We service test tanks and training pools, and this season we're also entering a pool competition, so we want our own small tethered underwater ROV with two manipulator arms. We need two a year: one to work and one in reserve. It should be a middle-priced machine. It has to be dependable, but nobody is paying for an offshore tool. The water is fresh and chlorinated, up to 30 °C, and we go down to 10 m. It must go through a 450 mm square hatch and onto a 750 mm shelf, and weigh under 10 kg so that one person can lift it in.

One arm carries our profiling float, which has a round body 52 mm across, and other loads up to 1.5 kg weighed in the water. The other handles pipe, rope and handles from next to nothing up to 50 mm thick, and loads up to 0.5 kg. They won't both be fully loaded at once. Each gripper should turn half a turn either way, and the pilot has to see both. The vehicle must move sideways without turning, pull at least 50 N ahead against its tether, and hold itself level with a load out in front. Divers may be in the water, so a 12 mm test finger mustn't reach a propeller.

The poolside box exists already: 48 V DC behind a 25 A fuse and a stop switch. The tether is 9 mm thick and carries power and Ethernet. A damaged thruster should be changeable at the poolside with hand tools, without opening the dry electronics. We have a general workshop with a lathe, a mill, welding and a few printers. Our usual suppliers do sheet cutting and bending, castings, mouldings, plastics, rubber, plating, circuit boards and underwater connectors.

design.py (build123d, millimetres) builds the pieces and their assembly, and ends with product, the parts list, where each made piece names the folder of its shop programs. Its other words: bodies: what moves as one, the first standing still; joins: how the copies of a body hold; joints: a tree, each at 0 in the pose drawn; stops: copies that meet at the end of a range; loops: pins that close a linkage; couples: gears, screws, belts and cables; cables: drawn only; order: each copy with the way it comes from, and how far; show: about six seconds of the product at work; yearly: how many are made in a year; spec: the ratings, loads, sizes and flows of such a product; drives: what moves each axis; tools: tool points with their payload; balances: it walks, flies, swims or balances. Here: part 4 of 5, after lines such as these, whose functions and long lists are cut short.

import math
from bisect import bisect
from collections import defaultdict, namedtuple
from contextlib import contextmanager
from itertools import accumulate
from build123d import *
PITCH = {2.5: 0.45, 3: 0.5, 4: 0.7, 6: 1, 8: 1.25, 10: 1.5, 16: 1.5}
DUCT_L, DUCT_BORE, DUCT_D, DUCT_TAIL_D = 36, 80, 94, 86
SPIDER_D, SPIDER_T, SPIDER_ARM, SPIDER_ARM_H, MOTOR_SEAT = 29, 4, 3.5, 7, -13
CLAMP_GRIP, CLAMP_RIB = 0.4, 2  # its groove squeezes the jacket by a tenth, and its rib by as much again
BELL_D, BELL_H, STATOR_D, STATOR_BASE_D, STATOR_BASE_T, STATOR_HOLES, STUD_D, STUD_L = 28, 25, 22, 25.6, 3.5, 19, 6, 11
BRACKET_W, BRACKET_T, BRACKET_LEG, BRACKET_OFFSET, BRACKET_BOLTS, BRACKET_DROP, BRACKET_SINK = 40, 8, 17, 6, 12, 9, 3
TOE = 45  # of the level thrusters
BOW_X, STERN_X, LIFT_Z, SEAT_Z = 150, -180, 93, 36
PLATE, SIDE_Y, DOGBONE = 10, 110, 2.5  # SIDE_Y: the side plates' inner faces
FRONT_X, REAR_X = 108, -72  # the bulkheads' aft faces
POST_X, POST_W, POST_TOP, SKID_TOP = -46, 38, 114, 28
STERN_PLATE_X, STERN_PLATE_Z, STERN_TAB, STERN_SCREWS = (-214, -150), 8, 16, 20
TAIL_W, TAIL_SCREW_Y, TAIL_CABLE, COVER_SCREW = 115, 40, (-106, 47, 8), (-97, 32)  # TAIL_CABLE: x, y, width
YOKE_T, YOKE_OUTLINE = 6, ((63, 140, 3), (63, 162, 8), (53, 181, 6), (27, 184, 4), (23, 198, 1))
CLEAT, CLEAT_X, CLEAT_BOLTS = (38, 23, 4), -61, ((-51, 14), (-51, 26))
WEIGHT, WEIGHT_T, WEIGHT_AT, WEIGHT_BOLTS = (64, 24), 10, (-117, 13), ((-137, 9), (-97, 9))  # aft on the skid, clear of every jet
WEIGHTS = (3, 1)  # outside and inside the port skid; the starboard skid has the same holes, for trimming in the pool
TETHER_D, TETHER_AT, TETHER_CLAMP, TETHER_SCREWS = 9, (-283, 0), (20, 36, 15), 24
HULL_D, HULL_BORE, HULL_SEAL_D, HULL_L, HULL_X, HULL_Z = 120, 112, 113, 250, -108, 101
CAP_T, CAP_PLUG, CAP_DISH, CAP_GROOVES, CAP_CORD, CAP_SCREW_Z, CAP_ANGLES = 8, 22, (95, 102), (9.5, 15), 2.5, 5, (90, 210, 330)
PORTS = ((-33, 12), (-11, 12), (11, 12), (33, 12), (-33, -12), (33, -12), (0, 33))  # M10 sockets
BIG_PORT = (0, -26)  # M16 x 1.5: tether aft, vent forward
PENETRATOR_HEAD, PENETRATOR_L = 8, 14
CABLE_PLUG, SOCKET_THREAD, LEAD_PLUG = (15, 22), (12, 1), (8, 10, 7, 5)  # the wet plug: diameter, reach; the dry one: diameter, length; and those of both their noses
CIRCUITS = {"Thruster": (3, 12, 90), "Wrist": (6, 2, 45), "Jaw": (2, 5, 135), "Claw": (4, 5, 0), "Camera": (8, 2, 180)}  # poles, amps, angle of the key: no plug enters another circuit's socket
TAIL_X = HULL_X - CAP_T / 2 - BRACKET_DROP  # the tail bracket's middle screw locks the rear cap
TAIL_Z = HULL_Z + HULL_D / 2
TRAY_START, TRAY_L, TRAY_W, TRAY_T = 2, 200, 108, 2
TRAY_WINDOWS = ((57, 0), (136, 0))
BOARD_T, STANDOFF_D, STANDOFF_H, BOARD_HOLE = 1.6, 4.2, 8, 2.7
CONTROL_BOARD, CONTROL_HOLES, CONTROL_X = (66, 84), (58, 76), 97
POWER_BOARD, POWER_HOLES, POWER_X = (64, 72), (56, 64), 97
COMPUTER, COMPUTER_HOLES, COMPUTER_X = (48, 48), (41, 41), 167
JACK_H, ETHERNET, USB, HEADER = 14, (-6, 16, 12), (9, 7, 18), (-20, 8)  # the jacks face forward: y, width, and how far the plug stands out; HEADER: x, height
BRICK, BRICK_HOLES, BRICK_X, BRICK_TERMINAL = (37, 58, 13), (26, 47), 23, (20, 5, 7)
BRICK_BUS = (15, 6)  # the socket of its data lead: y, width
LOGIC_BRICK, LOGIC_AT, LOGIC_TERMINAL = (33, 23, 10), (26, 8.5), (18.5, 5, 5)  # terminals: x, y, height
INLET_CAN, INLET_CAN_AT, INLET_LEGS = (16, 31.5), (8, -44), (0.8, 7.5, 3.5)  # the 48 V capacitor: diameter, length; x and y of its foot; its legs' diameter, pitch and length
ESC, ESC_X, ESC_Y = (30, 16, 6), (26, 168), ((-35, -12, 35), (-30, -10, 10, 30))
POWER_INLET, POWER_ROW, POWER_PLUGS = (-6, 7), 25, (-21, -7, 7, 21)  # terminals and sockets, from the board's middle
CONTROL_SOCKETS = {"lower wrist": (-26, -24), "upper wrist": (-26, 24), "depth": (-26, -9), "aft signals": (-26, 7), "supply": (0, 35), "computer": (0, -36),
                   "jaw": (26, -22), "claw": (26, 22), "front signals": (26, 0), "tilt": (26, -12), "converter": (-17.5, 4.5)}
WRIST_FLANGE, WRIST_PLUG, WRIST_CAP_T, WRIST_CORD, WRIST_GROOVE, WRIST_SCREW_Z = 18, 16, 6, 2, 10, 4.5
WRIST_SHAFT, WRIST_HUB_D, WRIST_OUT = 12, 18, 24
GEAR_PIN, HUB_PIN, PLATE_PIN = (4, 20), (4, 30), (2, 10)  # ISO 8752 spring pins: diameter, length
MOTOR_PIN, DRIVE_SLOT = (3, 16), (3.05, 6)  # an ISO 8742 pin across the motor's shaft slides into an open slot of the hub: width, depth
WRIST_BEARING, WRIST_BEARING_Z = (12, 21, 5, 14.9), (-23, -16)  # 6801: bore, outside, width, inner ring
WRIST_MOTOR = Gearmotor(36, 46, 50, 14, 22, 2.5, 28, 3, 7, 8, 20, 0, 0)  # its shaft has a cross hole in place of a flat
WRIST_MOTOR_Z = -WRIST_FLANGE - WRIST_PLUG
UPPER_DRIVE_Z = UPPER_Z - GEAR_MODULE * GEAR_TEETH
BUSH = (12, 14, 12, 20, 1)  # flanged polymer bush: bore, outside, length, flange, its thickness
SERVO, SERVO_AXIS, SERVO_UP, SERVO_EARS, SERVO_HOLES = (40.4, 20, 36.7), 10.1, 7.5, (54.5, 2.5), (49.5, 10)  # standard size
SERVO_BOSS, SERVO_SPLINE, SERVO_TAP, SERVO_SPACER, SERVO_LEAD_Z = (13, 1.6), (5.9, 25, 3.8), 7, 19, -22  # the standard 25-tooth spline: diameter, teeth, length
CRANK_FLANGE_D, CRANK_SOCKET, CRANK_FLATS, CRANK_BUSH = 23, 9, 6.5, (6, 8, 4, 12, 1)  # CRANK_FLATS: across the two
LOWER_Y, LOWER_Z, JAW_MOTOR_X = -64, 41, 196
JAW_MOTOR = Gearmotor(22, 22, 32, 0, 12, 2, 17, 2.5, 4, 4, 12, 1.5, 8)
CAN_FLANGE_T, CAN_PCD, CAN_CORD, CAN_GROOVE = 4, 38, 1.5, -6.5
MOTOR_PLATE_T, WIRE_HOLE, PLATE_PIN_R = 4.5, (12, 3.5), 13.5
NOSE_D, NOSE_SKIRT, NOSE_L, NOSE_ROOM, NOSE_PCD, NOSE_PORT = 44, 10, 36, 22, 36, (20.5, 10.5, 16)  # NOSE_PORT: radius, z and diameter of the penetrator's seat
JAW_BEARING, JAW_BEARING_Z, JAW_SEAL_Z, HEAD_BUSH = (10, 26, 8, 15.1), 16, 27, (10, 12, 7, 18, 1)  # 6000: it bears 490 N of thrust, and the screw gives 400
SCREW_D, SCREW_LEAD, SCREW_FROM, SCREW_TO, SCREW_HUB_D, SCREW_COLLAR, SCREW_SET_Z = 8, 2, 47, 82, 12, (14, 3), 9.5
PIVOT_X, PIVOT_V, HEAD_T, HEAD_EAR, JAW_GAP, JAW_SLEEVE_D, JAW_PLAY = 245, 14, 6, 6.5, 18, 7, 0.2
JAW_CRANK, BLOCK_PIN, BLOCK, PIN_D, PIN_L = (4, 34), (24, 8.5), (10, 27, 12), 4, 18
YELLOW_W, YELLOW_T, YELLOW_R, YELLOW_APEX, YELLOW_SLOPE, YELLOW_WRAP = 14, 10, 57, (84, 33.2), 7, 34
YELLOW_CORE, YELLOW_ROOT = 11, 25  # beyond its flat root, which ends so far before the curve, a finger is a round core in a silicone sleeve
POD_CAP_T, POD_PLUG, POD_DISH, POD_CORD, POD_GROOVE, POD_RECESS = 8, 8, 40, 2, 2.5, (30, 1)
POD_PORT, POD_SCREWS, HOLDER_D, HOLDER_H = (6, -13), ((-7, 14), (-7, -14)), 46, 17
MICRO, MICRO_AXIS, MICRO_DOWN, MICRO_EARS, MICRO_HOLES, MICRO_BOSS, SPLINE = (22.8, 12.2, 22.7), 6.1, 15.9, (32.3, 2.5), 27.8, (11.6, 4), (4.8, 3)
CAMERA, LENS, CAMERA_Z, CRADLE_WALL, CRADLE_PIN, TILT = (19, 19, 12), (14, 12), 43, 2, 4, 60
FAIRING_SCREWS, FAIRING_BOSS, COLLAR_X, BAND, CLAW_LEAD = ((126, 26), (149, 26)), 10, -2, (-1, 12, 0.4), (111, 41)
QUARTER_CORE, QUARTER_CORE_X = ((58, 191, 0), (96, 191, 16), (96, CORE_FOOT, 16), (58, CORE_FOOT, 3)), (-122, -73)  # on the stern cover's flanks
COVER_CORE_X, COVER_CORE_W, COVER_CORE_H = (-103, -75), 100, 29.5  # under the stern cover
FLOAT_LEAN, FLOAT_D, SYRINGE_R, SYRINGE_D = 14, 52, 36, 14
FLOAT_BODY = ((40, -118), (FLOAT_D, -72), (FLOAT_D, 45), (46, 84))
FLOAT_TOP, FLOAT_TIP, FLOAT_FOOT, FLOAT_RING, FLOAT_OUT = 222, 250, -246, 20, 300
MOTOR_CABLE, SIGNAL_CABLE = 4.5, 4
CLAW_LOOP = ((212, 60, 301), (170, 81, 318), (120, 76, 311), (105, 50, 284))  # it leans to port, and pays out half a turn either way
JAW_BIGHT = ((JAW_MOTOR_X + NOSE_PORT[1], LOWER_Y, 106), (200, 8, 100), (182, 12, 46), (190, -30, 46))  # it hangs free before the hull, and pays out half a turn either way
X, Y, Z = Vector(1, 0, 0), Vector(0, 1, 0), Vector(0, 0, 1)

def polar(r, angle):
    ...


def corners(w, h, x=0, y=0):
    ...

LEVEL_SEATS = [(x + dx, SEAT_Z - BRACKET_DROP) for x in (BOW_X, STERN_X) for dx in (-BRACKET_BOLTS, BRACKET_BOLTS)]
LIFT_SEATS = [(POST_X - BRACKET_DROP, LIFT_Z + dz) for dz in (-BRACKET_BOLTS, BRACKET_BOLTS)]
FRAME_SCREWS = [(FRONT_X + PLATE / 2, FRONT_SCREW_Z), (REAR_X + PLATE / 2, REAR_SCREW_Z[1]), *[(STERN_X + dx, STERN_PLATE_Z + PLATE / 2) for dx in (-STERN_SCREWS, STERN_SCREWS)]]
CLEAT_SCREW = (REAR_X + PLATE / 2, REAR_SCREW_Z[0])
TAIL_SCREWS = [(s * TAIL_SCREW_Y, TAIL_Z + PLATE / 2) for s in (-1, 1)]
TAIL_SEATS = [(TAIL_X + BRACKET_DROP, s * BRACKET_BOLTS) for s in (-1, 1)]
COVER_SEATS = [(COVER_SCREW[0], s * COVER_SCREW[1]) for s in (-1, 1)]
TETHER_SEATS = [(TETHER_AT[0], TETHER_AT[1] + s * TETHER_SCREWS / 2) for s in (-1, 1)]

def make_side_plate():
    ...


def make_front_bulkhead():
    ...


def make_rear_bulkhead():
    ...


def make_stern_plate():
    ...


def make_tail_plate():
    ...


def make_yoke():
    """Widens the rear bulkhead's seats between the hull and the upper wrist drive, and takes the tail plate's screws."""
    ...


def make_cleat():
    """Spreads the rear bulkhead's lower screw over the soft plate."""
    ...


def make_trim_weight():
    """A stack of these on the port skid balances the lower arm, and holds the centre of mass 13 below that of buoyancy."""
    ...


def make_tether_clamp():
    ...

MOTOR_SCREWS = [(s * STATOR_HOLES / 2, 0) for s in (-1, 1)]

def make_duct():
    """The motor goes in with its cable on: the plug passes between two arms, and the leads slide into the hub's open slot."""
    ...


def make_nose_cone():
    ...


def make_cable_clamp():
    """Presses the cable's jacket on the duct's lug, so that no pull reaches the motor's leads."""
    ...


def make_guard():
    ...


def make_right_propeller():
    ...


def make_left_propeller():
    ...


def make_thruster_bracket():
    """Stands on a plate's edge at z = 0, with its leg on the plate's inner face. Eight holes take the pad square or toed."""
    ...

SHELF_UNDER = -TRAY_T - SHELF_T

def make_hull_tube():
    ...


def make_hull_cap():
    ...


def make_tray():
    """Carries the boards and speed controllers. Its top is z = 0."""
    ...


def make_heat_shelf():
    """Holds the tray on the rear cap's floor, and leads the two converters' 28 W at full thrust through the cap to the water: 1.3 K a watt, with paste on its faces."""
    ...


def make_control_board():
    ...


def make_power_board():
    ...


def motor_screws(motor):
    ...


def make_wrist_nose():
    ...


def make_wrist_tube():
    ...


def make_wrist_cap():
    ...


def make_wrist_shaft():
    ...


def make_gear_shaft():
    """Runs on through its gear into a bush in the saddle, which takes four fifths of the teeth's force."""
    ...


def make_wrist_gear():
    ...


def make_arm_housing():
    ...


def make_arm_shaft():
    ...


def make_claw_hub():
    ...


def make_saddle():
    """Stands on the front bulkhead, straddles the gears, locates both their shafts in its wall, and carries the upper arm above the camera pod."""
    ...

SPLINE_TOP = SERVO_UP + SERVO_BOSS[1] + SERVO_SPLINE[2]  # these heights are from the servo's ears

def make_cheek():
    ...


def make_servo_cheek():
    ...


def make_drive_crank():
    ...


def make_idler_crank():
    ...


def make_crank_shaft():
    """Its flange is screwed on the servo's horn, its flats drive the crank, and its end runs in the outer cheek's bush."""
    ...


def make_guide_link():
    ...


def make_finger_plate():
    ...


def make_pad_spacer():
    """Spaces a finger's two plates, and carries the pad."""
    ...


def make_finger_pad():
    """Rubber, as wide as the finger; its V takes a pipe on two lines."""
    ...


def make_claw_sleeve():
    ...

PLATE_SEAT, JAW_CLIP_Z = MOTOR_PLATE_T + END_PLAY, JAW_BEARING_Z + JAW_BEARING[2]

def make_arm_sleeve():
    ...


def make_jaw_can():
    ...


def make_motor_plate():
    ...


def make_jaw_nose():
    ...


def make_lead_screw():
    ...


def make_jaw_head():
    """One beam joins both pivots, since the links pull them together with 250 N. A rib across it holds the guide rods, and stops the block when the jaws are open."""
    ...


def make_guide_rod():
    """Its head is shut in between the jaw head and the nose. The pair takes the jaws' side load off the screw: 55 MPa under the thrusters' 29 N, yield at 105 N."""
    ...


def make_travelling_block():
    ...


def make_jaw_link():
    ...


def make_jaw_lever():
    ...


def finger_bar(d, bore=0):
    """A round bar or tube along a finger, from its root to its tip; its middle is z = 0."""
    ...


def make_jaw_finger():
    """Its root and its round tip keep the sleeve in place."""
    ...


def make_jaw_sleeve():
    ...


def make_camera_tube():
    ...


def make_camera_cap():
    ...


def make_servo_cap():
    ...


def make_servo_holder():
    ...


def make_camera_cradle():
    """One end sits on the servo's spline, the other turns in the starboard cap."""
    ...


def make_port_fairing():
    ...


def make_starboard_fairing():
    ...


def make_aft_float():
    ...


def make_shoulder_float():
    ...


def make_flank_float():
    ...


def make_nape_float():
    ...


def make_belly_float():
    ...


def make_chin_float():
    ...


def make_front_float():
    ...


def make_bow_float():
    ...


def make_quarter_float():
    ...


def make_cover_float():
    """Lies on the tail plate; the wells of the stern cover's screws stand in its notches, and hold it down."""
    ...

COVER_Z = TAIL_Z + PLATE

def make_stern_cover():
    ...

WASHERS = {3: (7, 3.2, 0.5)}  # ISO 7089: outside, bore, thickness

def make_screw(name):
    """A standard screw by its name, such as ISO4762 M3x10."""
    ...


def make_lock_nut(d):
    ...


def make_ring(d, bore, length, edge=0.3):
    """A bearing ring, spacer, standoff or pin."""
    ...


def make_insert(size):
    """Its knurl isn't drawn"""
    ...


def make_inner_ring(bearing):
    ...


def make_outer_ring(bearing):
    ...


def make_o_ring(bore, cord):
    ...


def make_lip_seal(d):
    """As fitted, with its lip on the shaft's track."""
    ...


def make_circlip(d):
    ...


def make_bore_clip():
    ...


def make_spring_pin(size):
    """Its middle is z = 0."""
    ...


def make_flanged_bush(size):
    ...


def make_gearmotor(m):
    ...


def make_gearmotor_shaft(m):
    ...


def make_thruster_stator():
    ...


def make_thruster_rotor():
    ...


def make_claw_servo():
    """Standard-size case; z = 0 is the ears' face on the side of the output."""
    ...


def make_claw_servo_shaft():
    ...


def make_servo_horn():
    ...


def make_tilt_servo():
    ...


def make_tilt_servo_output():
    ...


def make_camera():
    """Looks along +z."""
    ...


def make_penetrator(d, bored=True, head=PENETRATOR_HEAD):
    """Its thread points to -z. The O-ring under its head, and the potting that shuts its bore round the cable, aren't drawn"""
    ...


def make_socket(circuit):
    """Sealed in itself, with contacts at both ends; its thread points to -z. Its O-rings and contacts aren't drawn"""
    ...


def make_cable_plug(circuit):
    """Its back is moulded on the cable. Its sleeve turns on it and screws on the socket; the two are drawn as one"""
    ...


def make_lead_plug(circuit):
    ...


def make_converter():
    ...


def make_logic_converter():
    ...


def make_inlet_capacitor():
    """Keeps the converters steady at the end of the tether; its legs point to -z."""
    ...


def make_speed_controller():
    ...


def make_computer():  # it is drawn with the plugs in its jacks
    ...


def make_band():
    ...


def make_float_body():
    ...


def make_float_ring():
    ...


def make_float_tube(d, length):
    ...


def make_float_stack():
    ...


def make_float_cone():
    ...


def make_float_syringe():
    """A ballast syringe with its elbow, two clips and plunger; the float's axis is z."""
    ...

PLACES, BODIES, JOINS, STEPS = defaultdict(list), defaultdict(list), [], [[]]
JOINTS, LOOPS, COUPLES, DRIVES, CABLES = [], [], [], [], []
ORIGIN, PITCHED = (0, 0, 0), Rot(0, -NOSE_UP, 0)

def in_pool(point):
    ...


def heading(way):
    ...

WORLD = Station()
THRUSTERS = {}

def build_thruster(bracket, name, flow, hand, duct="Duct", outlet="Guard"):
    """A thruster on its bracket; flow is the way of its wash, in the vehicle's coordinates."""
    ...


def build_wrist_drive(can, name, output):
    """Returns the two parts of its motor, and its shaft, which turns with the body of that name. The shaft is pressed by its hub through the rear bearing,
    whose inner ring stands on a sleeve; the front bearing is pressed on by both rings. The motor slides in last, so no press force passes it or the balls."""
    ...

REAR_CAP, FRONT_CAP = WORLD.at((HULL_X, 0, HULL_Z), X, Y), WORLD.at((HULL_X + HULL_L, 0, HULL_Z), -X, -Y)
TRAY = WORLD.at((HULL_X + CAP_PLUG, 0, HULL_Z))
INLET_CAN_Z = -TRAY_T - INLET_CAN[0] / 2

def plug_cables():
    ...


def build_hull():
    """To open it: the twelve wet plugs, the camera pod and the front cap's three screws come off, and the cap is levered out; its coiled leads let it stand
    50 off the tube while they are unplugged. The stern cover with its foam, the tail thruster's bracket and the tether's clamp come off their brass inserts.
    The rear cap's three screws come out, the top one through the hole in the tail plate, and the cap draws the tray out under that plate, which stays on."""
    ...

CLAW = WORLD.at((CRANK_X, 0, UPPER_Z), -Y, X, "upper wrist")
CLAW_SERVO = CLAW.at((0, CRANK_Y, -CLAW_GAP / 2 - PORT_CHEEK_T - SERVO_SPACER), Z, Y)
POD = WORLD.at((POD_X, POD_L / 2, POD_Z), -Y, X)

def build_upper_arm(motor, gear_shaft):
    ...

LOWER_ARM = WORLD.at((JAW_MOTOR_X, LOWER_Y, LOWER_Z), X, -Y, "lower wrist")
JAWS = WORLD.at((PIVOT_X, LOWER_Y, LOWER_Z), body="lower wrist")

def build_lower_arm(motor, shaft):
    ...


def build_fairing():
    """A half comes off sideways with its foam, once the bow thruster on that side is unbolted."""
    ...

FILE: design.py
def build_side(s, side):
    """A side plate with its three thrusters; s is 1 to port and -1 to starboard."""
    plate = WORLD.at((0, s * (SIDE_Y + PLATE / 2) + PLATE / 2, 0), -Y, X)
    out, outer, inner = -s * Z, PLATE * (s < 0), PLATE * (s > 0)
    centre, toe = s * (SIDE_Y + PLATE + BRACKET_OFFSET), Vector(polar(1, 180 - s * TOE))
    hands = ("Right", "Left")[::s]
    with WORLD.group(f"{side} side", s * Y, 120):
        plate.put("Side plate")
        if s > 0:
            outside, inside = (count * WEIGHT_T for count in WEIGHTS)
            for z in range(0, outside, WEIGHT_T):
                plate.put("Trim weight", (0, 0, -WEIGHT_T - z), way=out)
            for z in range(0, inside, WEIGHT_T):
                plate.put("Trim weight", (0, 0, inner + z))
            plate.fasten(f"Cap screw M4x{outside + inside + 20}", WEIGHT_BOLTS, -outside, out)
            plate.fasten("Lock nut M4", WEIGHT_BOLTS, inner + inside, -out)
        plate.put("Cleat", (0, 0, outer - CLEAT[2] * (s > 0)), way=out)
        plate.fasten("Button screw M4x20", CLEAT_BOLTS, outer - s * CLEAT[2], out)
        plate.fasten("Lock nut M4", CLEAT_BOLTS, inner, -out)
        build_thruster(WORLD.at((POST_X, centre, LIFT_Z), X, s * Z), f"{side} lift", -Z, hands[0], outlet="Yellow guard")
        build_thruster(WORLD.at((BOW_X, centre, SEAT_Z), Z, -s * X), f"{side} bow", toe, hands[0])
        build_thruster(WORLD.at((STERN_X, centre, SEAT_Z), Z, -s * X), f"{side} stern", Vector(toe.X, -toe.Y), hands[1], "Red duct", "Red guard")
        plate.fasten("Button screw M4x25", LEVEL_SEATS + LIFT_SEATS, outer, out)
        plate.fasten("Lock nut M4", LEVEL_SEATS + LIFT_SEATS, inner + s * BRACKET_T, -out)
    if s < 0:
        with WORLD.group("stern plate", Y, 30):
            WORLD.inserts(4, TETHER_SEATS, STERN_PLATE_Z + PLATE, WORLD.put("Stern plate", (0, 0, STERN_PLATE_Z)))
    plate.fasten("Tapping screw 4.2x25", FRAME_SCREWS, outer, out)
    plate.fasten("Tapping screw 4.2x25", [CLEAT_SCREW], outer - s * CLEAT[2], out)


def build_tail():
    bracket, middle = WORLD.at((TAIL_X, 0, TAIL_Z - BRACKET_OFFSET), -X, -Y), TAIL_X + BRACKET_DROP
    with WORLD.group("tail", -X, 180):
        plate = WORLD.put("Tail plate", (0, 0, TAIL_Z))
        WORLD.inserts(4, TAIL_SEATS, COVER_Z, plate)
        WORLD.inserts(3, COVER_SEATS, COVER_Z, plate)
        build_thruster(bracket, "tail", -Z, "Right")
        WORLD.fasten("Button screw M4x16", TAIL_SEATS, COVER_Z + BRACKET_T)
    WORLD.at((REAR_X, 0, 0), X, Y).fasten("Tapping screw 4.2x32", TAIL_SCREWS, PLATE + YOKE_T)
    WORLD.fasten("Button screw M4x25", [(middle, 0)], COVER_Z + BRACKET_T)
    WORLD.put("Cover float", (0, 0, COVER_Z), way=Y, travel=COVER_CORE_W + 10)
    with WORLD.group("stern cover", Z, 110):
        cover = WORLD.put("Stern cover")
        for s in (1, -1):
            WORLD.put("Quarter float", (QUARTER_CORE_X[s < 0], 0, 0), s * X, s * Y, way=s * Y, join=(cover, "glue"))
    WORLD.fasten("Cap screw M3x10", COVER_SEATS, COVER_Z + 4)


def build_tether_clamp():
    clamp = WORLD.at((*TETHER_AT, STERN_PLATE_Z + PLATE))
    clamp.put("Tether clamp")
    WORLD.fasten("Button screw M4x25", TETHER_SEATS, STERN_PLATE_Z + PLATE + TETHER_CLAMP[2])


def build_float():
    lean = Vector(math.sin(math.radians(FLOAT_LEAN)), 0, math.cos(math.radians(FLOAT_LEAN)))
    tube = WORLD.at((PIVOT_X + YELLOW_APEX[0], LOWER_Y, LOWER_Z), lean, Y.cross(lean), "float")
    foot, head = FLOAT_BODY[0][1], FLOAT_BODY[-1][1]
    with tube.group("float", Z, FLOAT_OUT):
        body = tube.put("Float body")
        upper = tube.put("Float collar", (0, 0, head), join=(body, "glue"))
        tube.put("Float stack", (0, 0, head + FLOAT_RING), join=(upper, "glue"))
        glass = tube.put("Float upper tube", (0, 0, head + FLOAT_RING), travel=150, join=(upper, "glue"))
        tube.put("Float cone", (0, 0, FLOAT_TOP), join=(glass, "glue"))
        lower = tube.put("Float collar", (0, 0, foot), -Z, join=(body, "glue"))
        tube.put("Float lower tube", (0, 0, foot - FLOAT_RING), -Z, join=(lower, "glue"))
        for s in (-1, 1):
            tube.put("Float syringe", x=s * X, way=s * X, join=(body, "glue"))
    tube.joint("float", "lower wrist", kind="slide", range=[0, FLOAT_OUT], comes_out=True, holds_by=["Finger sleeve-2", body])  # all four fingers clamp it by the lead screw's force, and it leaves when they open


BULKHEAD = WORLD.at((FRONT_X, 0, 0), X, Y)
UPPER_CAN, LOWER_CAN = WORLD.at((FRONT_X, 0, UPPER_DRIVE_Z), X, Y), WORLD.at((FRONT_X, LOWER_Y, LOWER_Z), X, -Y)


def build_vehicle():
    BULKHEAD.put("Front bulkhead")
    upper, lower = build_wrist_drive(UPPER_CAN, "upper drive", "Gear shaft"), build_wrist_drive(LOWER_CAN, "lower wrist", "Wrist shaft")
    WORLD.put("Yoke", (REAR_X + PLATE, 0, 0), X, Y, way=-X, travel=50)
    WORLD.put("Rear bulkhead", (REAR_X, 0, 0), X, Y, way=-X, travel=40)
    build_hull()
    build_upper_arm(*upper)
    build_lower_arm(*lower)
    build_tail()
    build_fairing()
    build_side(-1, "starboard")
    build_side(1, "port")
    plug_cables()
    build_tether_clamp()
    build_float()


# ================================================================ Cables
def run(d, line, body="frame", radius=None):
    """The points of a cable that follows a line of corners, each rounded to the radius or as far as there is room."""
    line = [Vector(p) for p in line]
    ways = [(b - a).normalized() for a, b in zip(line, line[1:])]
    wanted = [0, *[(radius or 4 * d) * math.tan(math.radians(a.get_angle(b)) / 2) for a, b in zip(ways, ways[1:])], 0]
    share = [min(1, (b - a).length / (s + t + 1e-6)) for a, b, s, t in zip(line, line[1:], wanted, wanted[1:])]
    points = [(line[0], ways[0])]
    for k in range(1, len(ways)):
        reach = wanted[k] * min(share[k - 1], share[k])
        points += [(line[k] - ways[k - 1] * reach, ways[k - 1]), (line[k] + ways[k] * reach, ways[k])]
    points.append((line[-1], ways[-1]))
    return [[body, in_pool(p), heading(way)] for (p, way), (before, _) in zip(points, [(None, None), *points]) if before is None or (p - before).length > 0.5]


def cable(d, *runs, finish="black rubber"):
    CABLES.append({"d": d, "finish": finish, "through": [point for points in runs for point in points]})


def lead(d, station, line, finish="black rubber", radius=None):
    cable(d, run(d, [station.point(*p) for p in line], station.body, radius), finish=finish)


def socket(name, aside=0):
    """Where a lead meets the control board, as x and y on the tray."""
    x, y = CONTROL_SOCKETS[name]
    return CONTROL_X + x, y + aside


def down_to(spot, level, board_z):
    return [(*spot, level), (*spot, board_z)]


def coil(y, z, across, out):
    """A spare turn in a lead of the front cap: it leaves its plug at y and z, reaches so far up or down, and goes on aft at the level out, nearer the middle."""
    aft, fore, step = DRY_X[1] - 6 - abs(across), DRY_X[1] - 4, math.copysign(2, y)
    return [(DRY_X[1], y, z), (aft, y, z), (aft, y - step, z + across), (fore, y - 2 * step, z + across), (fore, y - 3 * step, out)]


UNDER, OVER = -STANDOFF_H - BOARD_T, STANDOFF_H - TRAY_T + BOARD_T  # the boards' faces, from the tray's top
ROW_Z, CAP_INSIDE = (HULL_Z + PORTS[0][1], HULL_Z + PORTS[4][1]), (-CAP_PLUG, HULL_L - CAP_PLUG)
DRY_X = (CAP_INSIDE[0] + LEAD_PLUG[1], CAP_INSIDE[1] - LEAD_PLUG[1])  # where the leads end in their plugs, on the tray; each pair is aft, forward
WET_X = (HULL_X - CAP_T - PENETRATOR_L - 1, HULL_X + HULL_L + CAP_T + PENETRATOR_L + 1)  # where the cables end in theirs
BEND_X = (WET_X[0] - 22, WET_X[1] + 22)  # and where they turn off
JACK_X, JACK_Z = COMPUTER_X + COMPUTER[0] / 2, UNDER - JACK_H / 2
INNER_PORT, OUTER_PORT, POLES = PORTS[2][0], PORTS[3][0], ((1, "red plastic"), (-1, "black plastic"))


def thruster_cable(name, outside, port_y, end):
    """From the motor, through its clamp between guard and duct, to its socket in a cap, and from there to its speed controller; end is 0 aft and 1 forward."""
    pod, level, z, low = THRUSTERS[name], CLAMP_GRIP / 2 - (DUCT_L + MOTOR_CABLE) / 2, PORTS[0][1], ESC[2] / 2
    for x in (-1.9, 0, 1.9):
        lead(1.9, pod, [(x, STATOR_HOLES / 2, MOTOR_SEAT), (x, STATOR_HOLES / 2, level), (x, SPIDER_D / 2 + 1, level)])
    outside = [pod.point(0, p, level) if isinstance(p, int) else p for p in outside]
    cable(MOTOR_CABLE, run(MOTOR_CABLE, [pod.point(0, SPIDER_D / 2 + 1, level), *outside, (WET_X[end], port_y, HULL_Z + z)], radius=40 if name == "tail" else None))
    if end:
        spare = coil(port_y, z, 28, low)
        lead(MOTOR_CABLE, TRAY, [*spare, (ESC_X[1] + ESC[0] / 2, *spare[-1][1:])])
    else:
        esc_x = ESC_X[0] - ESC[0] / 2
        lead(MOTOR_CABLE, TRAY, [(DRY_X[0], port_y, z), (DRY_X[0] + 6, port_y, z), (esc_x - 6, port_y, low), (esc_x, port_y, low)])


def lay_thruster_cables():
    z, (aft, fore) = ROW_Z[0], BEND_X
    for s, side in ((1, "port"), (-1, "starboard")):
        thruster_cable(f"{side} bow", [72, (196, s * 82, 172), (fore + 9, s * 74, z + 3), (fore + 7, s * INNER_PORT, z)], s * INNER_PORT, 1)
        thruster_cable(f"{side} lift", [68, (86, s * 78, 118), (120, s * 73, 123), (135, s * 61, 126), (fore, s * 64, 122), (fore, s * OUTER_PORT, z)], s * OUTER_PORT, 1)
        thruster_cable(f"{side} stern", [72, (-140, s * 98, 172), (aft, s * 66, 120), (aft, s * OUTER_PORT, z)], s * OUTER_PORT, 0)
    thruster_cable("tail", [85, (-325, -30, 125), (-285, -44, 101), (aft - 3, -50, 101), (aft - 3, -INNER_PORT, z)], -INNER_PORT, 0)


def lay_arm_cables():
    d, z, row, low, (aft, fore) = SIGNAL_CABLE, ROW_Z[1], PORTS[4][1], -30, BEND_X
    encoder = WRIST_MOTOR_Z - WRIST_MOTOR.gearbox - WRIST_MOTOR.motor - WRIST_MOTOR.encoder - 4.5
    for s, wrist, gripper in ((-1, "lower wrist", "jaw"), (1, "upper wrist", "claw")):
        lead(d, TRAY, [(DRY_X[0], s * OUTER_PORT, row), (38, s * OUTER_PORT, row), (54, s * 28, low), *down_to(socket(wrist), low, UNDER)])
        spare = coil(s * OUTER_PORT, row, -25, row + 1)
        lead(d, TRAY, [*spare, (COMPUTER_X + 8, *spare[-1][1:]), (COMPUTER_X - 17, s * 26, low - 2), *down_to(socket(gripper), low - 2, UNDER)])
    cable(d, run(d, [LOWER_CAN.point(0, 0, encoder), (aft + 3, LOWER_Y, LOWER_Z), (aft + 2, -OUTER_PORT, z), (WET_X[0], -OUTER_PORT, z)]))
    x, y, _ = TAIL_CABLE
    cable(d, run(d, [UPPER_CAN.point(0, 0, encoder), (x, 0, UPPER_DRIVE_Z - 0.3), (x, y, 198), (x, y, 146), (-134, 53, 142), (aft + 6, 58, 98), (aft + 1, OUTER_PORT, z), (WET_X[0], OUTER_PORT, z)]))
    claw = CLAW_SERVO.point(SERVO_AXIS + 2, 0, SERVO_LEAD_Z)
    x, y = CLAW_LEAD
    loop = [claw + Z * 10, *map(Vector, CLAW_LOOP), Vector(x, y, 256)]
    loose = [["frame", in_pool(p), heading((after - before).normalized())] for before, p, after in zip(loop, loop[1:], loop[2:])]
    fixed = [loop[-1], (x, y, 172), (x, 71, 137), (150, 56, 134), (fore - 12, 58, z + 5), (fore + 6, 56, z), (fore + 2, OUTER_PORT, z), (WET_X[1], OUTER_PORT, z)]
    cable(d, run(d, [claw, loop[0]], "upper wrist"), loose, run(d, fixed))
    seat, port_z, _ = NOSE_PORT
    jaw = [LOWER_ARM.point(0, -r, port_z) for r in (seat - CAP_T + 2, seat + PENETRATOR_L + 2)]
    cable(d, run(d, jaw, "lower wrist"), run(d, [jaw[1], *JAW_BIGHT, (fore + 6, -OUTER_PORT, z), (WET_X[1], -OUTER_PORT, z)], radius=7 * d)[1:])
    back, channel = -JAW_MOTOR.gearbox - JAW_MOTOR.motor - 3.5, -WIRE_HOLE[0]
    for s, colour in POLES:
        lead(1.2, LOWER_ARM, [(s * 0.65, CAP_T - 2 - seat, port_z), (s * 0.65, channel + 2, port_z), (s * 0.65, channel, PLATE_SEAT + 1), (s * 0.65, channel, back), (s * 7, -1, back)], colour)
    top, entry = PORTS[-1][1], POD.point(*POD_PORT, -1)
    cable(d, run(d, [entry, (entry.X, 67, entry.Z), (entry.X, 67, HULL_Z + top), (fore, 0, HULL_Z + top), (WET_X[1], 0, HULL_Z + top)]))
    y, _, out = USB
    lead(d, TRAY, [(DRY_X[1], 0, top), (TRAY_L - 14, 0, top), (TRAY_L - 14, 0, top - 25), (JACK_X + out + 13, 0, top - 25), (JACK_X + out + 13, y, JACK_Z), (JACK_X + out, y, JACK_Z)])
    spare = [(DRY_X[1], -3, top), (ESC_X[1] - 12, -3, top), (ESC_X[1] - 12, -1, top + 14), (ESC_X[1] + 8, 1, top + 14), (ESC_X[1] + 8, 1, top - 15)]
    lead(2, TRAY, [*spare, *[(TRAY_WINDOWS[1][0], 0, level) for level in (top - 15, low)], *down_to(socket("tilt"), low, UNDER)], "orange plastic")
    for k, colour in enumerate(("brown", "red", "orange")):
        lead(1, POD, [(POD_PORT[0] - 1, POD_PORT[1] + k - 1, -1), (POD_PORT[0] - 1, POD_PORT[1] + k - 1, 9 - k), (POD_PORT[0] - 2, -MICRO[1] / 2, 9 - k)], f"{colour} plastic")
    lens_back = POD.point(-CAMERA[2] / 2, 0, CAMERA_Z)
    cable(1.5, run(1.5, [*(POD.point(POD_PORT[0] + 1, POD_PORT[1], z) for z in (-1, HOLDER_H + 6)), POD.point(-8, -16, HOLDER_H + 10)]), run(1.5, [lens_back + Vector(-9, 8, -2), lens_back - X * 9, lens_back], "camera tilt"))

def lay_hull_wiring():
    """The tether, in the vehicle's coordinates, and the leads between the boards, in the tray's."""
    inside, (x, y), z = (6 - CAP_PLUG, *BIG_PORT), TETHER_AT, STERN_PLATE_Z + PLATE + TETHER_D / 2
    cable(TETHER_D, run(TETHER_D, [TRAY.point(*inside), (-166, 0, HULL_Z + BIG_PORT[1]), (-158, -72, z), (-222, -72, z), (-248, y, z), (x - 26, y, z), (x - 72, y - 38, z + 35), (x - 110, y - 178, z + 61)]))  # round the tail thruster's jet
    reach, apart, high = BRICK_TERMINAL
    level, aft_window, front_window = SHELF_UNDER - high, *[x for x, _ in TRAY_WINDOWS]
    for s, colour in POLES:
        lead(3, TRAY, [(inside[0], s * 2, inside[2] + 2), (-10, s * 2, inside[2] + 2), (-4, s * apart, level), (BRICK_X - reach, s * apart, level)], colour)
        leg_x, leg_y, turn_x = INLET_CAN_AT[0] - INLET_LEGS[2], INLET_CAN_AT[1] - s * INLET_LEGS[1] / 2, -6.5 - 2.5 * s
        lead(2.2, TRAY, [(leg_x, leg_y, INLET_CAN_Z), (turn_x, leg_y, INLET_CAN_Z), (turn_x, -30, -21), (turn_x, s * apart, level), (BRICK_X - reach, s * apart, level)], colour)
        lead(5, TRAY, [(BRICK_X + reach, s * apart, level), (aft_window, s * apart, level), (aft_window, s * apart, 38), *down_to((POWER_X + POWER_INLET[0], s * POWER_INLET[1]), 38, OVER)], colour)
    y, _ = BRICK_BUS
    lead(1.5, TRAY, [(BRICK_X + reach, y, level), (BRICK_X + reach + 7, y, level), (BRICK_X + reach + 7, y, -33), *down_to(socket("converter"), -33, UNDER)], "white plastic")
    y, _, out = ETHERNET
    lead(4, TRAY, [(inside[0], 0, inside[2] - 2), (-6, 0, inside[2] - 2), (20, 0, -42), (JACK_X + out + 13, y, -42), (JACK_X + out + 13, y, JACK_Z), (JACK_X + out, y, JACK_Z)], "blue plastic")
    for end, (window, name) in enumerate(((aft_window, "aft signals"), (front_window, "front signals"))):
        way = 1 - 2 * end
        esc_x, plug_x = ESC_X[end] + way * ESC[0] / 2, POWER_X - way * POWER_ROW
        for k, y in enumerate(ESC_Y[end]):
            plug_y = min(POWER_PLUGS, key=lambda p: abs(p - y))
            for s, colour in POLES:
                lead(2.2, TRAY, [(esc_x, y + 1.2 * s, ESC[2] / 2), (esc_x + way * 10, y + 1.2 * s, ESC[2] / 2), (esc_x + way * 10, (y + plug_y) / 2 + 1.2 * s, 32), *down_to((plug_x, plug_y + 2.5 * s), 32, OVER)], colour)
            lead(1.5, TRAY, [(esc_x, y - math.copysign(5, y), ESC[2] / 2), (window, y - math.copysign(5, y), ESC[2] / 2), (window, y * 0.7, -24), *down_to(socket(name, 2.5 * k - 3.75), -24, UNDER)], "white plastic")
    (x, y), (logic_x, logic_y), (reach, apart, high) = socket("supply"), LOGIC_AT, LOGIC_TERMINAL
    for s, colour in POLES:
        pole, around = logic_y + s * apart, 41 + s
        lead(1.6, TRAY, [(inside[0], s * 2, inside[2]), (-8 + s, s * 2, inside[2]), (-8 + s, around, -20), (-6 + s, around, 20), (-4, pole, 20), (-2, pole, high), (logic_x - reach, pole, high)], colour)
        through = [(aft_window - 3, 20 + 1.2 * s, z) for z in (high, -28)]
        lead(2.2, TRAY, [(logic_x + reach, pole, high), (logic_x + reach + 5, pole, high), *through, *down_to((x - 2 * s, y), -28, UNDER)], colour)
    lead(3, TRAY, [*down_to(socket("computer"), -28, UNDER)[::-1], *down_to((COMPUTER_X + HEADER[0], -10), -28, UNDER - HEADER[1])], "grey plastic")
    lead(1.5, TRAY, [(-CAP_PLUG, INNER_PORT, PORTS[2][1]), (aft_window, INNER_PORT, PORTS[2][1]), (aft_window, INNER_PORT, -21), *down_to(socket("depth"), -21, UNDER)], "white plastic")


# ================================================================ The vehicle
def copies(name, piece):
    return [place * piece for place in PLACES[name]]


def thread(male, d, start, end, pitch=None):
    return {"male": male, "d": d, "pitch": pitch or PITCH[d], "from": list(start), "to": list(end)}


def made(folder, material, finish, **more):
    return {"folder": folder, "material": material, "finish": finish, **more}


def bought(name, material, grams, finish=None, **more):
    return {"bought": name, "material": material, "grams": grams, "finish": finish or material, **more}


def standard(name):
    return {"bought": name, "material": STAINLESS, "finish": "stainless steel"}


def fitting(name, d, grams):
    return bought(name, ALUMINIUM, grams, ANODISED, threads=[thread(True, d, ORIGIN, (0, 0, -CAP_T))])


def connectors(circuit):
    poles, amps, angle = CIRCUITS[circuit]
    kind, (d, pitch) = f"{poles} poles of {amps} A, keyed at {angle} deg", SOCKET_THREAD
    return {f"{circuit} socket": bought(f"sealed bulkhead socket M10, {kind}, with O-ring", ALUMINIUM, 8, ANODISED,
                                        threads=[thread(True, 10, ORIGIN, (0, 0, -CAP_T)), thread(True, d, (0, 0, PENETRATOR_L), (0, 0, PENETRATOR_HEAD), pitch)]),
            f"{circuit} cable plug": bought(f"underwater cable plug, {kind}, with locking sleeve and O-ring", ALUMINIUM, 4, ANODISED,
                                            threads=[thread(False, d, (0, 0, PENETRATOR_HEAD + 0.5), (0, 0, PENETRATOR_L), pitch)]),
            f"{circuit} lead plug": bought(f"push-in plug, {kind}", "PA6", 1, BLACK)}


def gearmotor_threads(m):
    return [thread(False, m.screw, (x, y, 0), (x, y, -m.deep)) for x, y in motor_screws(m)]


def payload(name, material, grams, finish):
    return bought(f"profiling float, {name}", material, grams, finish, prop=True)


ALUMINIUM, STAINLESS, BRASS, ACETAL = "aluminium 6061-T6", "stainless steel 316", "brass C360", "acetal (POM)"
HARD_ALUMINIUM = "aluminium 7075-T6"
BLACK, RED, YELLOW, ANODISED = "black plastic", "#d2360e plastic", "#ecc50f plastic", "black anodised"
THRUSTER_MOTOR = "flooded, water-cooled brushless outrunner motor 28 mm, 12 V, 350 rpm/V, 75 W, potted stator and cable"
WRIST_GEARMOTOR = "planetary gear motor 36 mm, 12 V, 10 rpm, 500:1, 3 N m at 0.7 A, with encoder and cross-drilled shaft"
JAW_GEARMOTOR = "planetary gear motor 22 mm, 12 V, 90 rpm, 84:1, 0.25 N m at 0.45 A"
CLAW_ACTUATOR, TILT_ACTUATOR = "sealed underwater servo 7.4 V, 2.5 N m, with potted cable and 25-tooth spline", "micro servo 5 V, 0.18 N m"
SCREW_KINDS = {"Cap": "ISO4762", "Button": "ISO7380", "Sunk": "ISO10642", "Set": "ISO4026", "Tapping": "TAPPING"}

if __name__ == "__main__":
    build_vehicle()
    lay_thruster_cables()
    lay_arm_cables()
    lay_hull_wiring()
    assembly = Compound(children=[
        *copies("Side plate", make_side_plate()),  # Side plate
        *copies("Front bulkhead", make_front_bulkhead()),  # Front bulkhead
        *copies("Rear bulkhead", make_rear_bulkhead()),  # Rear bulkhead
        *copies("Stern plate", make_stern_plate()),  # Stern plate
        *copies("Tail plate", make_tail_plate()),  # Tail plate
        *copies("Yoke", make_yoke()),  # Yoke
        *copies("Cleat", make_cleat()),  # Cleat
        *copies("Trim weight", make_trim_weight()),  # Trim weight
        *copies("Tether clamp", make_tether_clamp()),  # Tether clamp
        *copies("Duct", make_duct()),  # Duct
        *copies("Red duct", make_duct()),  # Red duct
        *copies("Nose cone", make_nose_cone()),  # Nose cone
        *copies("Cable clamp", make_cable_clamp()),  # Cable clamp
        *copies("Guard", make_guard()),  # Guard
        *copies("Red guard", make_guard()),  # Red guard
        *copies("Yellow guard", make_guard()),  # Yellow guard
        *copies("Right propeller", make_right_propeller()),  # Right propeller
        *copies("Left propeller", make_left_propeller()),  # Left propeller
        *copies("Thruster bracket", make_thruster_bracket()),  # Thruster bracket
        *copies("Hull tube", make_hull_tube()),  # Hull tube
        *copies("Hull cap", make_hull_cap()),  # Hull cap
        *copies("Heat shelf", make_heat_shelf()),  # Heat shelf
        *copies("Tray", make_tray()),  # Tray
        *copies("Control board", make_control_board()),  # Control board
        *copies("Power board", make_power_board()),  # Power board
        *copies("Wrist nose", make_wrist_nose()),  # Wrist nose
        *copies("Wrist tube", make_wrist_tube()),  # Wrist tube
        *copies("Wrist cap", make_wrist_cap()),  # Wrist cap
        *copies("Wrist shaft", make_wrist_shaft()),  # Wrist shaft
        *copies("Gear shaft", make_gear_shaft()),  # Gear shaft
        *copies("Wrist gear", make_wrist_gear()),  # Wrist gear
        *copies("Saddle", make_saddle()),  # Saddle
        *copies("Arm housing", make_arm_housing()),  # Arm housing
        *copies("Arm shaft", make_arm_shaft()),  # Arm shaft
        *copies("Claw hub", make_claw_hub()),  # Claw hub
        *copies("Cheek", make_cheek()),  # Cheek
        *copies("Servo cheek", make_servo_cheek()),  # Servo cheek
        *copies("Drive crank", make_drive_crank()),  # Drive crank
        *copies("Idler crank", make_idler_crank()),  # Idler crank
        *copies("Crank shaft", make_crank_shaft()),  # Crank shaft
        *copies("Guide link", make_guide_link()),  # Guide link
        *copies("Finger plate", make_finger_plate()),  # Finger plate
        *copies("Pad spacer", make_pad_spacer()),  # Pad spacer
        *copies("Finger pad", make_finger_pad()),  # Finger pad
        *copies("Claw sleeve", make_claw_sleeve()),  # Claw sleeve
        *copies("Arm sleeve", make_arm_sleeve()),  # Arm sleeve
        *copies("Jaw can", make_jaw_can()),  # Jaw can
        *copies("Motor plate", make_motor_plate()),  # Motor plate
        *copies("Jaw nose", make_jaw_nose()),  # Jaw nose
        *copies("Lead screw", make_lead_screw()),  # Lead screw
        *copies("Jaw head", make_jaw_head()),  # Jaw head
        *copies("Guide rod", make_guide_rod()),  # Guide rod
        *copies("Travelling block", make_travelling_block()),  # Travelling block
        *copies("Jaw link", make_jaw_link()),  # Jaw link
        *copies("Yellow lever", make_jaw_lever()),  # Yellow lever
        *copies("Black lever", make_jaw_lever()),  # Black lever
        *copies("Yellow finger", make_jaw_finger()),  # Yellow finger
        *copies("Jaw sleeve", make_jaw_sleeve()),  # Jaw sleeve
        *copies("Camera tube", make_camera_tube()),  # Camera tube
        *copies("Camera cap", make_camera_cap()),  # Camera cap
        *copies("Servo cap", make_servo_cap()),  # Servo cap
        *copies("Servo holder", make_servo_holder()),  # Servo holder
        *copies("Camera cradle", make_camera_cradle()),  # Camera cradle
        *copies("Port fairing", make_port_fairing()),  # Port fairing
        *copies("Starboard fairing", make_starboard_fairing()),  # Starboard fairing
        *copies("Stern cover", make_stern_cover()),  # Stern cover
        *copies("Aft float", make_aft_float()),  # Aft float
        *copies("Bow float", make_bow_float()),  # Bow float
        *copies("Nape float", make_nape_float()),  # Nape float
        *copies("Shoulder float", make_shoulder_float()),  # Shoulder float
        *copies("Flank float", make_flank_float()),  # Flank float
        *copies("Quarter float", make_quarter_float()),  # Quarter float
        *copies("Cover float", make_cover_float()),  # Cover float
        *copies("Belly float", make_belly_float()),  # Belly float
        *copies("Chin float", make_chin_float()),  # Chin float
        *copies("Front float", make_front_float()),  # Front float
        *copies("Thruster stator", make_thruster_stator()),  # Thruster stator
        *copies("Thruster rotor", make_thruster_rotor()),  # Thruster rotor
        *copies("Wrist motor", make_gearmotor(WRIST_MOTOR)),  # Wrist motor
        *copies("Wrist motor shaft", make_gearmotor_shaft(WRIST_MOTOR)),  # Wrist motor shaft
        *copies("Jaw motor", make_gearmotor(JAW_MOTOR)),  # Jaw motor
        *copies("Jaw motor shaft", make_gearmotor_shaft(JAW_MOTOR)),  # Jaw motor shaft
        *copies("Claw servo", make_claw_servo()),  # Claw servo
        *copies("Claw servo shaft", make_claw_servo_shaft()),  # Claw servo shaft
        *copies("Servo horn", make_servo_horn()),  # Servo horn
        *copies("Tilt servo", make_tilt_servo()),  # Tilt servo
        *copies("Tilt servo output", make_tilt_servo_output()),  # Tilt servo output
        *copies("Camera", make_camera()),  # Camera
        *copies("Converter", make_converter()),  # Converter
        *copies("Logic converter", make_logic_converter()),  # Logic converter
        *copies("Inlet capacitor", make_inlet_capacitor()),  # Inlet capacitor
        *copies("Speed controller", make_speed_controller()),  # Speed controller
        *copies("Computer", make_computer()),  # Computer
        *copies("Penetrator M10", make_penetrator(10)),  # Penetrator M10
        *copies("Penetrator M8", make_penetrator(8)),  # Penetrator M8
        *copies("Thruster socket", make_socket("Thruster")),  # Thruster socket
        *copies("Thruster cable plug", make_cable_plug("Thruster")),  # Thruster cable plug
        *copies("Thruster lead plug", make_lead_plug("Thruster")),  # Thruster lead plug
        *copies("Wrist socket", make_socket("Wrist")),  # Wrist socket
        *copies("Wrist cable plug", make_cable_plug("Wrist")),  # Wrist cable plug
        *copies("Wrist lead plug", make_lead_plug("Wrist")),  # Wrist lead plug
        *copies("Jaw socket", make_socket("Jaw")),  # Jaw socket
        *copies("Jaw cable plug", make_cable_plug("Jaw")),  # Jaw cable plug
        *copies("Jaw lead plug", make_lead_plug("Jaw")),  # Jaw lead plug
        *copies("Claw socket", make_socket("Claw")),  # Claw socket
        *copies("Claw cable plug", make_cable_plug("Claw")),  # Claw cable plug
        *copies("Claw lead plug", make_lead_plug("Claw")),  # Claw lead plug
        *copies("Camera socket", make_socket("Camera")),  # Camera socket
        *copies("Camera cable plug", make_cable_plug("Camera")),  # Camera cable plug
        *copies("Camera lead plug", make_lead_plug("Camera")),  # Camera lead plug
        *copies("Tether penetrator", make_penetrator(16)),  # Tether penetrator
        *copies("Depth sensor", make_penetrator(10, False)),  # Depth sensor
        *copies("Blank plug", make_penetrator(10, False, 4)),  # Blank plug
        *copies("Vent plug", make_penetrator(16, False)),  # Vent plug
        *copies("Wrist bearing outer ring", make_outer_ring(WRIST_BEARING)),  # Wrist bearing outer ring
        *copies("Wrist bearing inner ring", make_inner_ring(WRIST_BEARING)),  # Wrist bearing inner ring
        *copies("Jaw bearing outer ring", make_outer_ring(JAW_BEARING)),  # Jaw bearing outer ring
        *copies("Jaw bearing inner ring", make_inner_ring(JAW_BEARING)),  # Jaw bearing inner ring
        *copies("Arm bush", make_flanged_bush(BUSH)),  # Arm bush
        *copies("Head bush", make_flanged_bush(HEAD_BUSH)),  # Head bush
        *copies("Crank bush", make_flanged_bush(CRANK_BUSH)),  # Crank bush
        *copies("Shaft seal 12", make_lip_seal(WRIST_SHAFT)),  # Shaft seal 12
        *copies("Shaft seal 10", make_lip_seal(JAW_BEARING[0])),  # Shaft seal 10
        *copies("Circlip 12", make_circlip(WRIST_SHAFT)),  # Circlip 12
        *copies("Circlip 10", make_circlip(JAW_BEARING[0])),  # Circlip 10
        *copies("Bore clip 26", make_bore_clip()),  # Bore clip 26
        *copies("Hull O-ring", make_o_ring(109, CAP_CORD)),  # Hull O-ring
        *copies("Wrist O-ring", make_o_ring(35, WRIST_CORD)),  # Wrist O-ring
        *copies("Jaw O-ring", make_o_ring(29.5, CAN_CORD)),  # Jaw O-ring
        *copies("Camera O-ring", make_o_ring(45, POD_CORD)),  # Camera O-ring
        *copies("Wire sleeve", make_ring(WIRE_HOLE[1], 2.7, MOTOR_PLATE_T, 0)),  # Wire sleeve
        *copies("Finger sleeve", finger_bar(YELLOW_W, YELLOW_CORE)),  # Finger sleeve
        *copies("Steel tie", make_band()),  # Steel tie
        *copies("Servo spacer", make_ring(6, 3.2, SERVO_SPACER)),  # Servo spacer
        *copies("Standoff", make_ring(STANDOFF_D, 2.5, STANDOFF_H, 0.1)),  # Standoff
        *copies("Link pin", make_ring(PIN_D, 0, PIN_L, 0.4)),  # Link pin
        *copies("Drive pin", make_ring(MOTOR_PIN[0], 0, MOTOR_PIN[1])),  # Drive pin
        *copies("Spring pin 2x10", make_spring_pin(PLATE_PIN)),  # Spring pin 2x10
        *copies("Spring pin 4x20", make_spring_pin(GEAR_PIN)),  # Spring pin 4x20
        *copies("Spring pin 4x30", make_spring_pin(HUB_PIN)),  # Spring pin 4x30
        *copies("Washer M3", make_ring(*WASHERS[3], 0)),  # Washer M3
        *copies("Insert M3x6", make_insert(3)),  # Insert M3x6
        *copies("Insert M4x8", make_insert(4)),  # Insert M4x8
        *copies("Lock nut M3", make_lock_nut(3)),  # Lock nut M3
        *copies("Lock nut M4", make_lock_nut(4)),  # Lock nut M4
        *copies("Lock nut M6", make_lock_nut(6)),  # Lock nut M6
        *copies("Sealing screw M3x40", make_screw("ISO4762 M3x40")),  # Sealing screw M3x40
        *copies("Cap screw M2.5x8", make_screw("ISO4762 M2.5x8")),  # Cap screw M2.5x8
        *copies("Cap screw M3x10", make_screw("ISO4762 M3x10")),  # Cap screw M3x10
        *copies("Cap screw M3x14", make_screw("ISO4762 M3x14")),  # Cap screw M3x14
        *copies("Cap screw M3x20", make_screw("ISO4762 M3x20")),  # Cap screw M3x20
        *copies("Cap screw M3x25", make_screw("ISO4762 M3x25")),  # Cap screw M3x25
        *copies("Cap screw M4x25", make_screw("ISO4762 M4x25")),  # Cap screw M4x25
        *copies("Cap screw M4x50", make_screw("ISO4762 M4x50")),  # Cap screw M4x50
        *copies("Cap screw M4x60", make_screw("ISO4762 M4x60")),  # Cap screw M4x60
        *copies("Button screw M3x6", make_screw("ISO7380 M3x6")),  # Button screw M3x6
        *copies("Button screw M3x12", make_screw("ISO7380 M3x12")),  # Button screw M3x12
        *copies("Button screw M3x16", make_screw("ISO7380 M3x16")),  # Button screw M3x16
        *copies("Button screw M3x25", make_screw("ISO7380 M3x25")),  # Button screw M3x25
        *copies("Button screw M4x8", make_screw("ISO7380 M4x8")),  # Button screw M4x8
        *copies("Button screw M4x16", make_screw("ISO7380 M4x16")),  # Button screw M4x16
        *copies("Button screw M4x20", make_screw("ISO7380 M4x20")),  # Button screw M4x20
        *copies("Button screw M4x25", make_screw("ISO7380 M4x25")),  # Button screw M4x25
        *copies("Button screw M4x30", make_screw("ISO7380 M4x30")),  # Button screw M4x30
        *copies("Sunk screw M3x8", make_screw("ISO10642 M3x8")),  # Sunk screw M3x8
        *copies("Set screw M3x4", make_screw("ISO4026 M3x4")),  # Set screw M3x4
        *copies("Tapping screw 2.2x9.5", make_screw("TAPPING 2.2x9.5")),  # Tapping screw 2.2x9.5
        *copies("Tapping screw 2.9x13", make_screw("TAPPING 2.9x13")),  # Tapping screw 2.9x13
        *copies("Tapping screw 2.9x19", make_screw("TAPPING 2.9x19")),  # Tapping screw 2.9x19
        *copies("Tapping screw 2.9x25", make_screw("TAPPING 2.9x25")),  # Tapping screw 2.9x25
        *copies("Tapping screw 4.2x25", make_screw("TAPPING 4.2x25")),  # Tapping screw 4.2x25
        *copies("Tapping screw 4.2x32", make_screw("TAPPING 4.2x32")),  # Tapping screw 4.2x32
        *copies("Float body", make_float_body()),  # Float body
        *copies("Float collar", make_float_ring()),  # Float collar
        *copies("Float stack", make_float_stack()),  # Float stack
        *copies("Float upper tube", make_float_tube(FLOAT_BODY[-1][0] - 3, FLOAT_TOP - FLOAT_BODY[-1][1] - FLOAT_RING)),  # Float upper tube
        *copies("Float cone", make_float_cone()),  # Float cone
        *copies("Float lower tube", make_float_tube(FLOAT_BODY[0][0], FLOAT_BODY[0][1] - FLOAT_RING - FLOAT_FOOT)),  # Float lower tube
        *copies("Float syringe", make_float_syringe()),  # Float syringe
    ])

product = {
    "name": "Tethered ROV with two grippers",
    "yearly": 2,
    "pieces": {
        "Side plate": made("side_plate", "HDPE", BLACK),
        "Front bulkhead": made("front_bulkhead", "HDPE", BLACK),
        "Rear bulkhead": made("rear_bulkhead", "HDPE", BLACK),
        "Stern plate": made("stern_plate", "HDPE", BLACK),
        "Tail plate": made("tail_plate", "HDPE", BLACK),
        "Yoke": made("yoke", "PETG", RED),
        "Cleat": made("cleat", "PETG", RED),
        "Trim weight": made("trim_weight", STAINLESS, STAINLESS),
        "Tether clamp": made("tether_clamp", "PETG", BLACK),
        "Duct": made("duct", "PA12", BLACK),
        "Red duct": made("duct", "PA12", RED),
        "Nose cone": made("nose_cone", "PA12", BLACK),
        "Cable clamp": made("cable_clamp", "PA12", BLACK),
        "Guard": made("guard", "PETG", BLACK),
        "Red guard": made("guard", "PETG", RED),
        "Yellow guard": made("guard", "PETG", YELLOW),
        "Right propeller": made("right_propeller", "PA12", BLACK),
        "Left propeller": made("left_propeller", "PA12", BLACK),
        "Thruster bracket": made("thruster_bracket", "PA12", BLACK),
        "Hull tube": made("hull_tube", "PVC", BLACK),
        "Hull cap": made("hull_cap", ALUMINIUM, ANODISED),
        "Heat shelf": made("heat_shelf", ALUMINIUM, "aluminium"),
        "Tray": made("tray", "aluminium 5052-H32", "aluminium"),
        "Control board": made("control_board", "FR4", "green plastic"),
        "Power board": made("power_board", "FR4", "green plastic"),
        "Wrist nose": made("wrist_nose", ALUMINIUM, ANODISED),
        "Wrist tube": made("wrist_tube", ACETAL, BLACK),
        "Wrist cap": made("wrist_cap", ALUMINIUM, ANODISED),
        "Wrist shaft": made("wrist_shaft", STAINLESS, STAINLESS),
        "Gear shaft": made("gear_shaft", STAINLESS, STAINLESS),
        "Wrist gear": made("wrist_gear", HARD_ALUMINIUM, ANODISED),
        "Saddle": made("saddle", "PA12", RED),
        "Arm housing": made("arm_housing", ALUMINIUM, ANODISED),
        "Arm shaft": made("arm_shaft", HARD_ALUMINIUM, ANODISED),
        "Claw hub": made("claw_hub", ALUMINIUM, ANODISED),
        "Cheek": made("cheek", ALUMINIUM, ANODISED),
        "Servo cheek": made("servo_cheek", ALUMINIUM, ANODISED),
        "Drive crank": made("drive_crank", HARD_ALUMINIUM, ANODISED),
        "Idler crank": made("idler_crank", HARD_ALUMINIUM, ANODISED),
        "Crank shaft": made("crank_shaft", STAINLESS, STAINLESS),
        "Guide link": made("guide_link", ALUMINIUM, ANODISED),
        "Finger plate": made("finger_plate", ALUMINIUM, ANODISED),
        "Pad spacer": made("pad_spacer", "PETG", BLACK),
        "Finger pad": made("finger_pad", "rubber", "black rubber"),
        "Claw sleeve": made("claw_sleeve", BRASS, "brass"),
        "Arm sleeve": made("arm_sleeve", ACETAL, BLACK),
        "Jaw can": made("jaw_can", ALUMINIUM, ANODISED),
        "Motor plate": made("motor_plate", ALUMINIUM, "aluminium"),
        "Jaw nose": made("jaw_nose", ALUMINIUM, ANODISED),
        "Lead screw": made("lead_screw", STAINLESS, STAINLESS, threads=[thread(True, SCREW_D, (0, 0, SCREW_FROM), (0, 0, SCREW_TO), SCREW_LEAD)]),
        "Jaw head": made("jaw_head", "PA12", BLACK),
        "Guide rod": made("guide_rod", STAINLESS, STAINLESS),
        "Travelling block": made("travelling_block", BRASS, "brass", threads=[thread(False, SCREW_D, (-BLOCK[0] / 2, 0, 0), (BLOCK[0] / 2, 0, 0), SCREW_LEAD)]),
        "Jaw link": made("jaw_link", ALUMINIUM, ANODISED),
        "Yellow lever": made("jaw_lever", ALUMINIUM, "#ecc50f anodised"),
        "Black lever": made("jaw_lever", ALUMINIUM, ANODISED),
        "Yellow finger": made("jaw_finger", "PA12", YELLOW),
        "Jaw sleeve": made("jaw_sleeve", BRASS, "brass"),
        "Camera tube": made("camera_tube", "acrylic", "#7fc4e8 clear"),
        "Camera cap": made("camera_cap", ALUMINIUM, ANODISED),
        "Servo cap": made("servo_cap", ALUMINIUM, ANODISED),
        "Servo holder": made("servo_holder", "PA12", "#3d8fd6 plastic"),
        "Camera cradle": made("camera_cradle", "PA12", "#3d8fd6 plastic"),
        "Port fairing": made("port_fairing", "PETG", RED),
        "Starboard fairing": made("starboard_fairing", "PETG", RED),
        "Stern cover": made("stern_cover", "PETG", RED),
        "Aft float": made("aft_float", "foam", BLACK),
        "Bow float": made("bow_float", "foam", BLACK),
        "Nape float": made("nape_float", "foam", BLACK),
        "Shoulder float": made("shoulder_float", "foam", BLACK),
        "Flank float": made("flank_float", "foam", BLACK),
        "Quarter float": made("quarter_float", "foam", BLACK),
        "Cover float": made("cover_float", "foam", BLACK),
        "Belly float": made("belly_float", "foam", BLACK),
        "Chin float": made("chin_float", "foam", BLACK),
        "Front float": made("front_float", "foam", BLACK),
        "Thruster stator": bought(THRUSTER_MOTOR, "copper", 42, BLACK, threads=[thread(False, 3, (x, y, 0), (x, y, STATOR_BASE_T)) for x, y in MOTOR_SCREWS]),
        "Thruster rotor": bought(THRUSTER_MOTOR, STAINLESS, 33, ANODISED, threads=[thread(True, STUD_D, (0, 0, BELL_H + STUD_L), (0, 0, BELL_H))]),
        "Wrist motor": bought(WRIST_GEARMOTOR, "steel", 410, "zinc steel", threads=gearmotor_threads(WRIST_MOTOR)),
        "Wrist motor shaft": bought(WRIST_GEARMOTOR, "steel", 11),
        "Jaw motor": bought(JAW_GEARMOTOR, "steel", 80, "zinc steel", threads=gearmotor_threads(JAW_MOTOR)),
        "Jaw motor shaft": bought(JAW_GEARMOTOR, "steel", 2),
        "Claw servo": bought(CLAW_ACTUATOR, ALUMINIUM, 72, ANODISED),
        "Claw servo shaft": bought(CLAW_ACTUATOR, STAINLESS, 2, threads=[thread(False, 3, (0, 0, SPLINE_TOP), (0, 0, SPLINE_TOP - SERVO_TAP))]),
        "Servo horn": bought("disc horn for a 25-tooth servo spline, 20 across, four holes on 14", ALUMINIUM, 2, ANODISED),
        "Tilt servo": bought(TILT_ACTUATOR, "ABS", 12.5, "blue plastic"),
        "Tilt servo output": bought(TILT_ACTUATOR, "brass", 0.5),
        "Camera": bought("board camera, USB, 5 V 1 W, with wide lens", "ABS", 12, BLACK),
        "Converter": bought("DC converter quarter brick, 48 V to 12 V, 1000 W, with current limit, PMBus and base plate", ALUMINIUM, 90, BLACK, threads=[thread(False, 3, (x, y, 0), (x, y, 6)) for x, y in corners(*BRICK_HOLES)]),
        "Logic converter": bought("DC converter sixteenth brick, 48 V to 12 V, 100 W, with current limit and base plate", ALUMINIUM, 22, BLACK),
        "Inlet capacitor": bought("radial electrolytic capacitor 470 uF 100 V, low ESR, 105 C, 16 x 31.5, sleeved", ALUMINIUM, 10, BLACK),
        "Speed controller": bought("brushless speed controller, 12 V 20 A, reversing", "FR4", 9, "blue plastic"),
        "Computer": bought("single-board computer 48 x 48, 5 V 5 W, with Ethernet, USB and inertial unit", "FR4", 34, "green plastic"),
        "Penetrator M10": fitting("potted cable penetrator M10 with O-ring", 10, 7),
        "Penetrator M8": fitting("potted cable penetrator M8 with O-ring", 8, 4),
        **{name: piece for circuit in CIRCUITS for name, piece in connectors(circuit).items()},
        "Tether penetrator": fitting("potted cable penetrator M16 x 1.5 with O-ring", 16, 13),
        "Depth sensor": fitting("depth and temperature sensor M10, 30 bar, 3.3 V, with O-ring", 10, 8),
        "Blank plug": fitting("blank plug M10 with O-ring", 10, 4),
        "Vent plug": fitting("vacuum test and vent plug M16 x 1.5 with O-ring", 16, 14),
        "Wrist bearing outer ring": {"bought": "BEARING 6801"},
        "Wrist bearing inner ring": {"bought": "BEARING 6801"},
        "Jaw bearing outer ring": {"bought": "BEARING 6000"},
        "Jaw bearing inner ring": {"bought": "BEARING 6000"},
        "Arm bush": bought("flanged plain bush 12 x 14 x 12, flange 20, plastic", ACETAL, 0.9, "grey plastic"),
        "Head bush": bought("flanged plain bush 10 x 12 x 7, flange 18, plastic", ACETAL, 0.5, "grey plastic"),
        "Crank bush": bought("flanged plain bush 6 x 8 x 4, flange 12, plastic", ACETAL, 0.2, "grey plastic"),
        "Shaft seal 12": bought("rotary shaft seal 12 x 22 x 6, pressure type for 3 bar, nbr, stainless spring", "rubber NBR", 3.6, "black rubber"),
        "Shaft seal 10": bought("rotary shaft seal 10 x 28 x 7, pressure type for 3 bar, nbr, stainless spring", "rubber NBR", 8, "black rubber"),
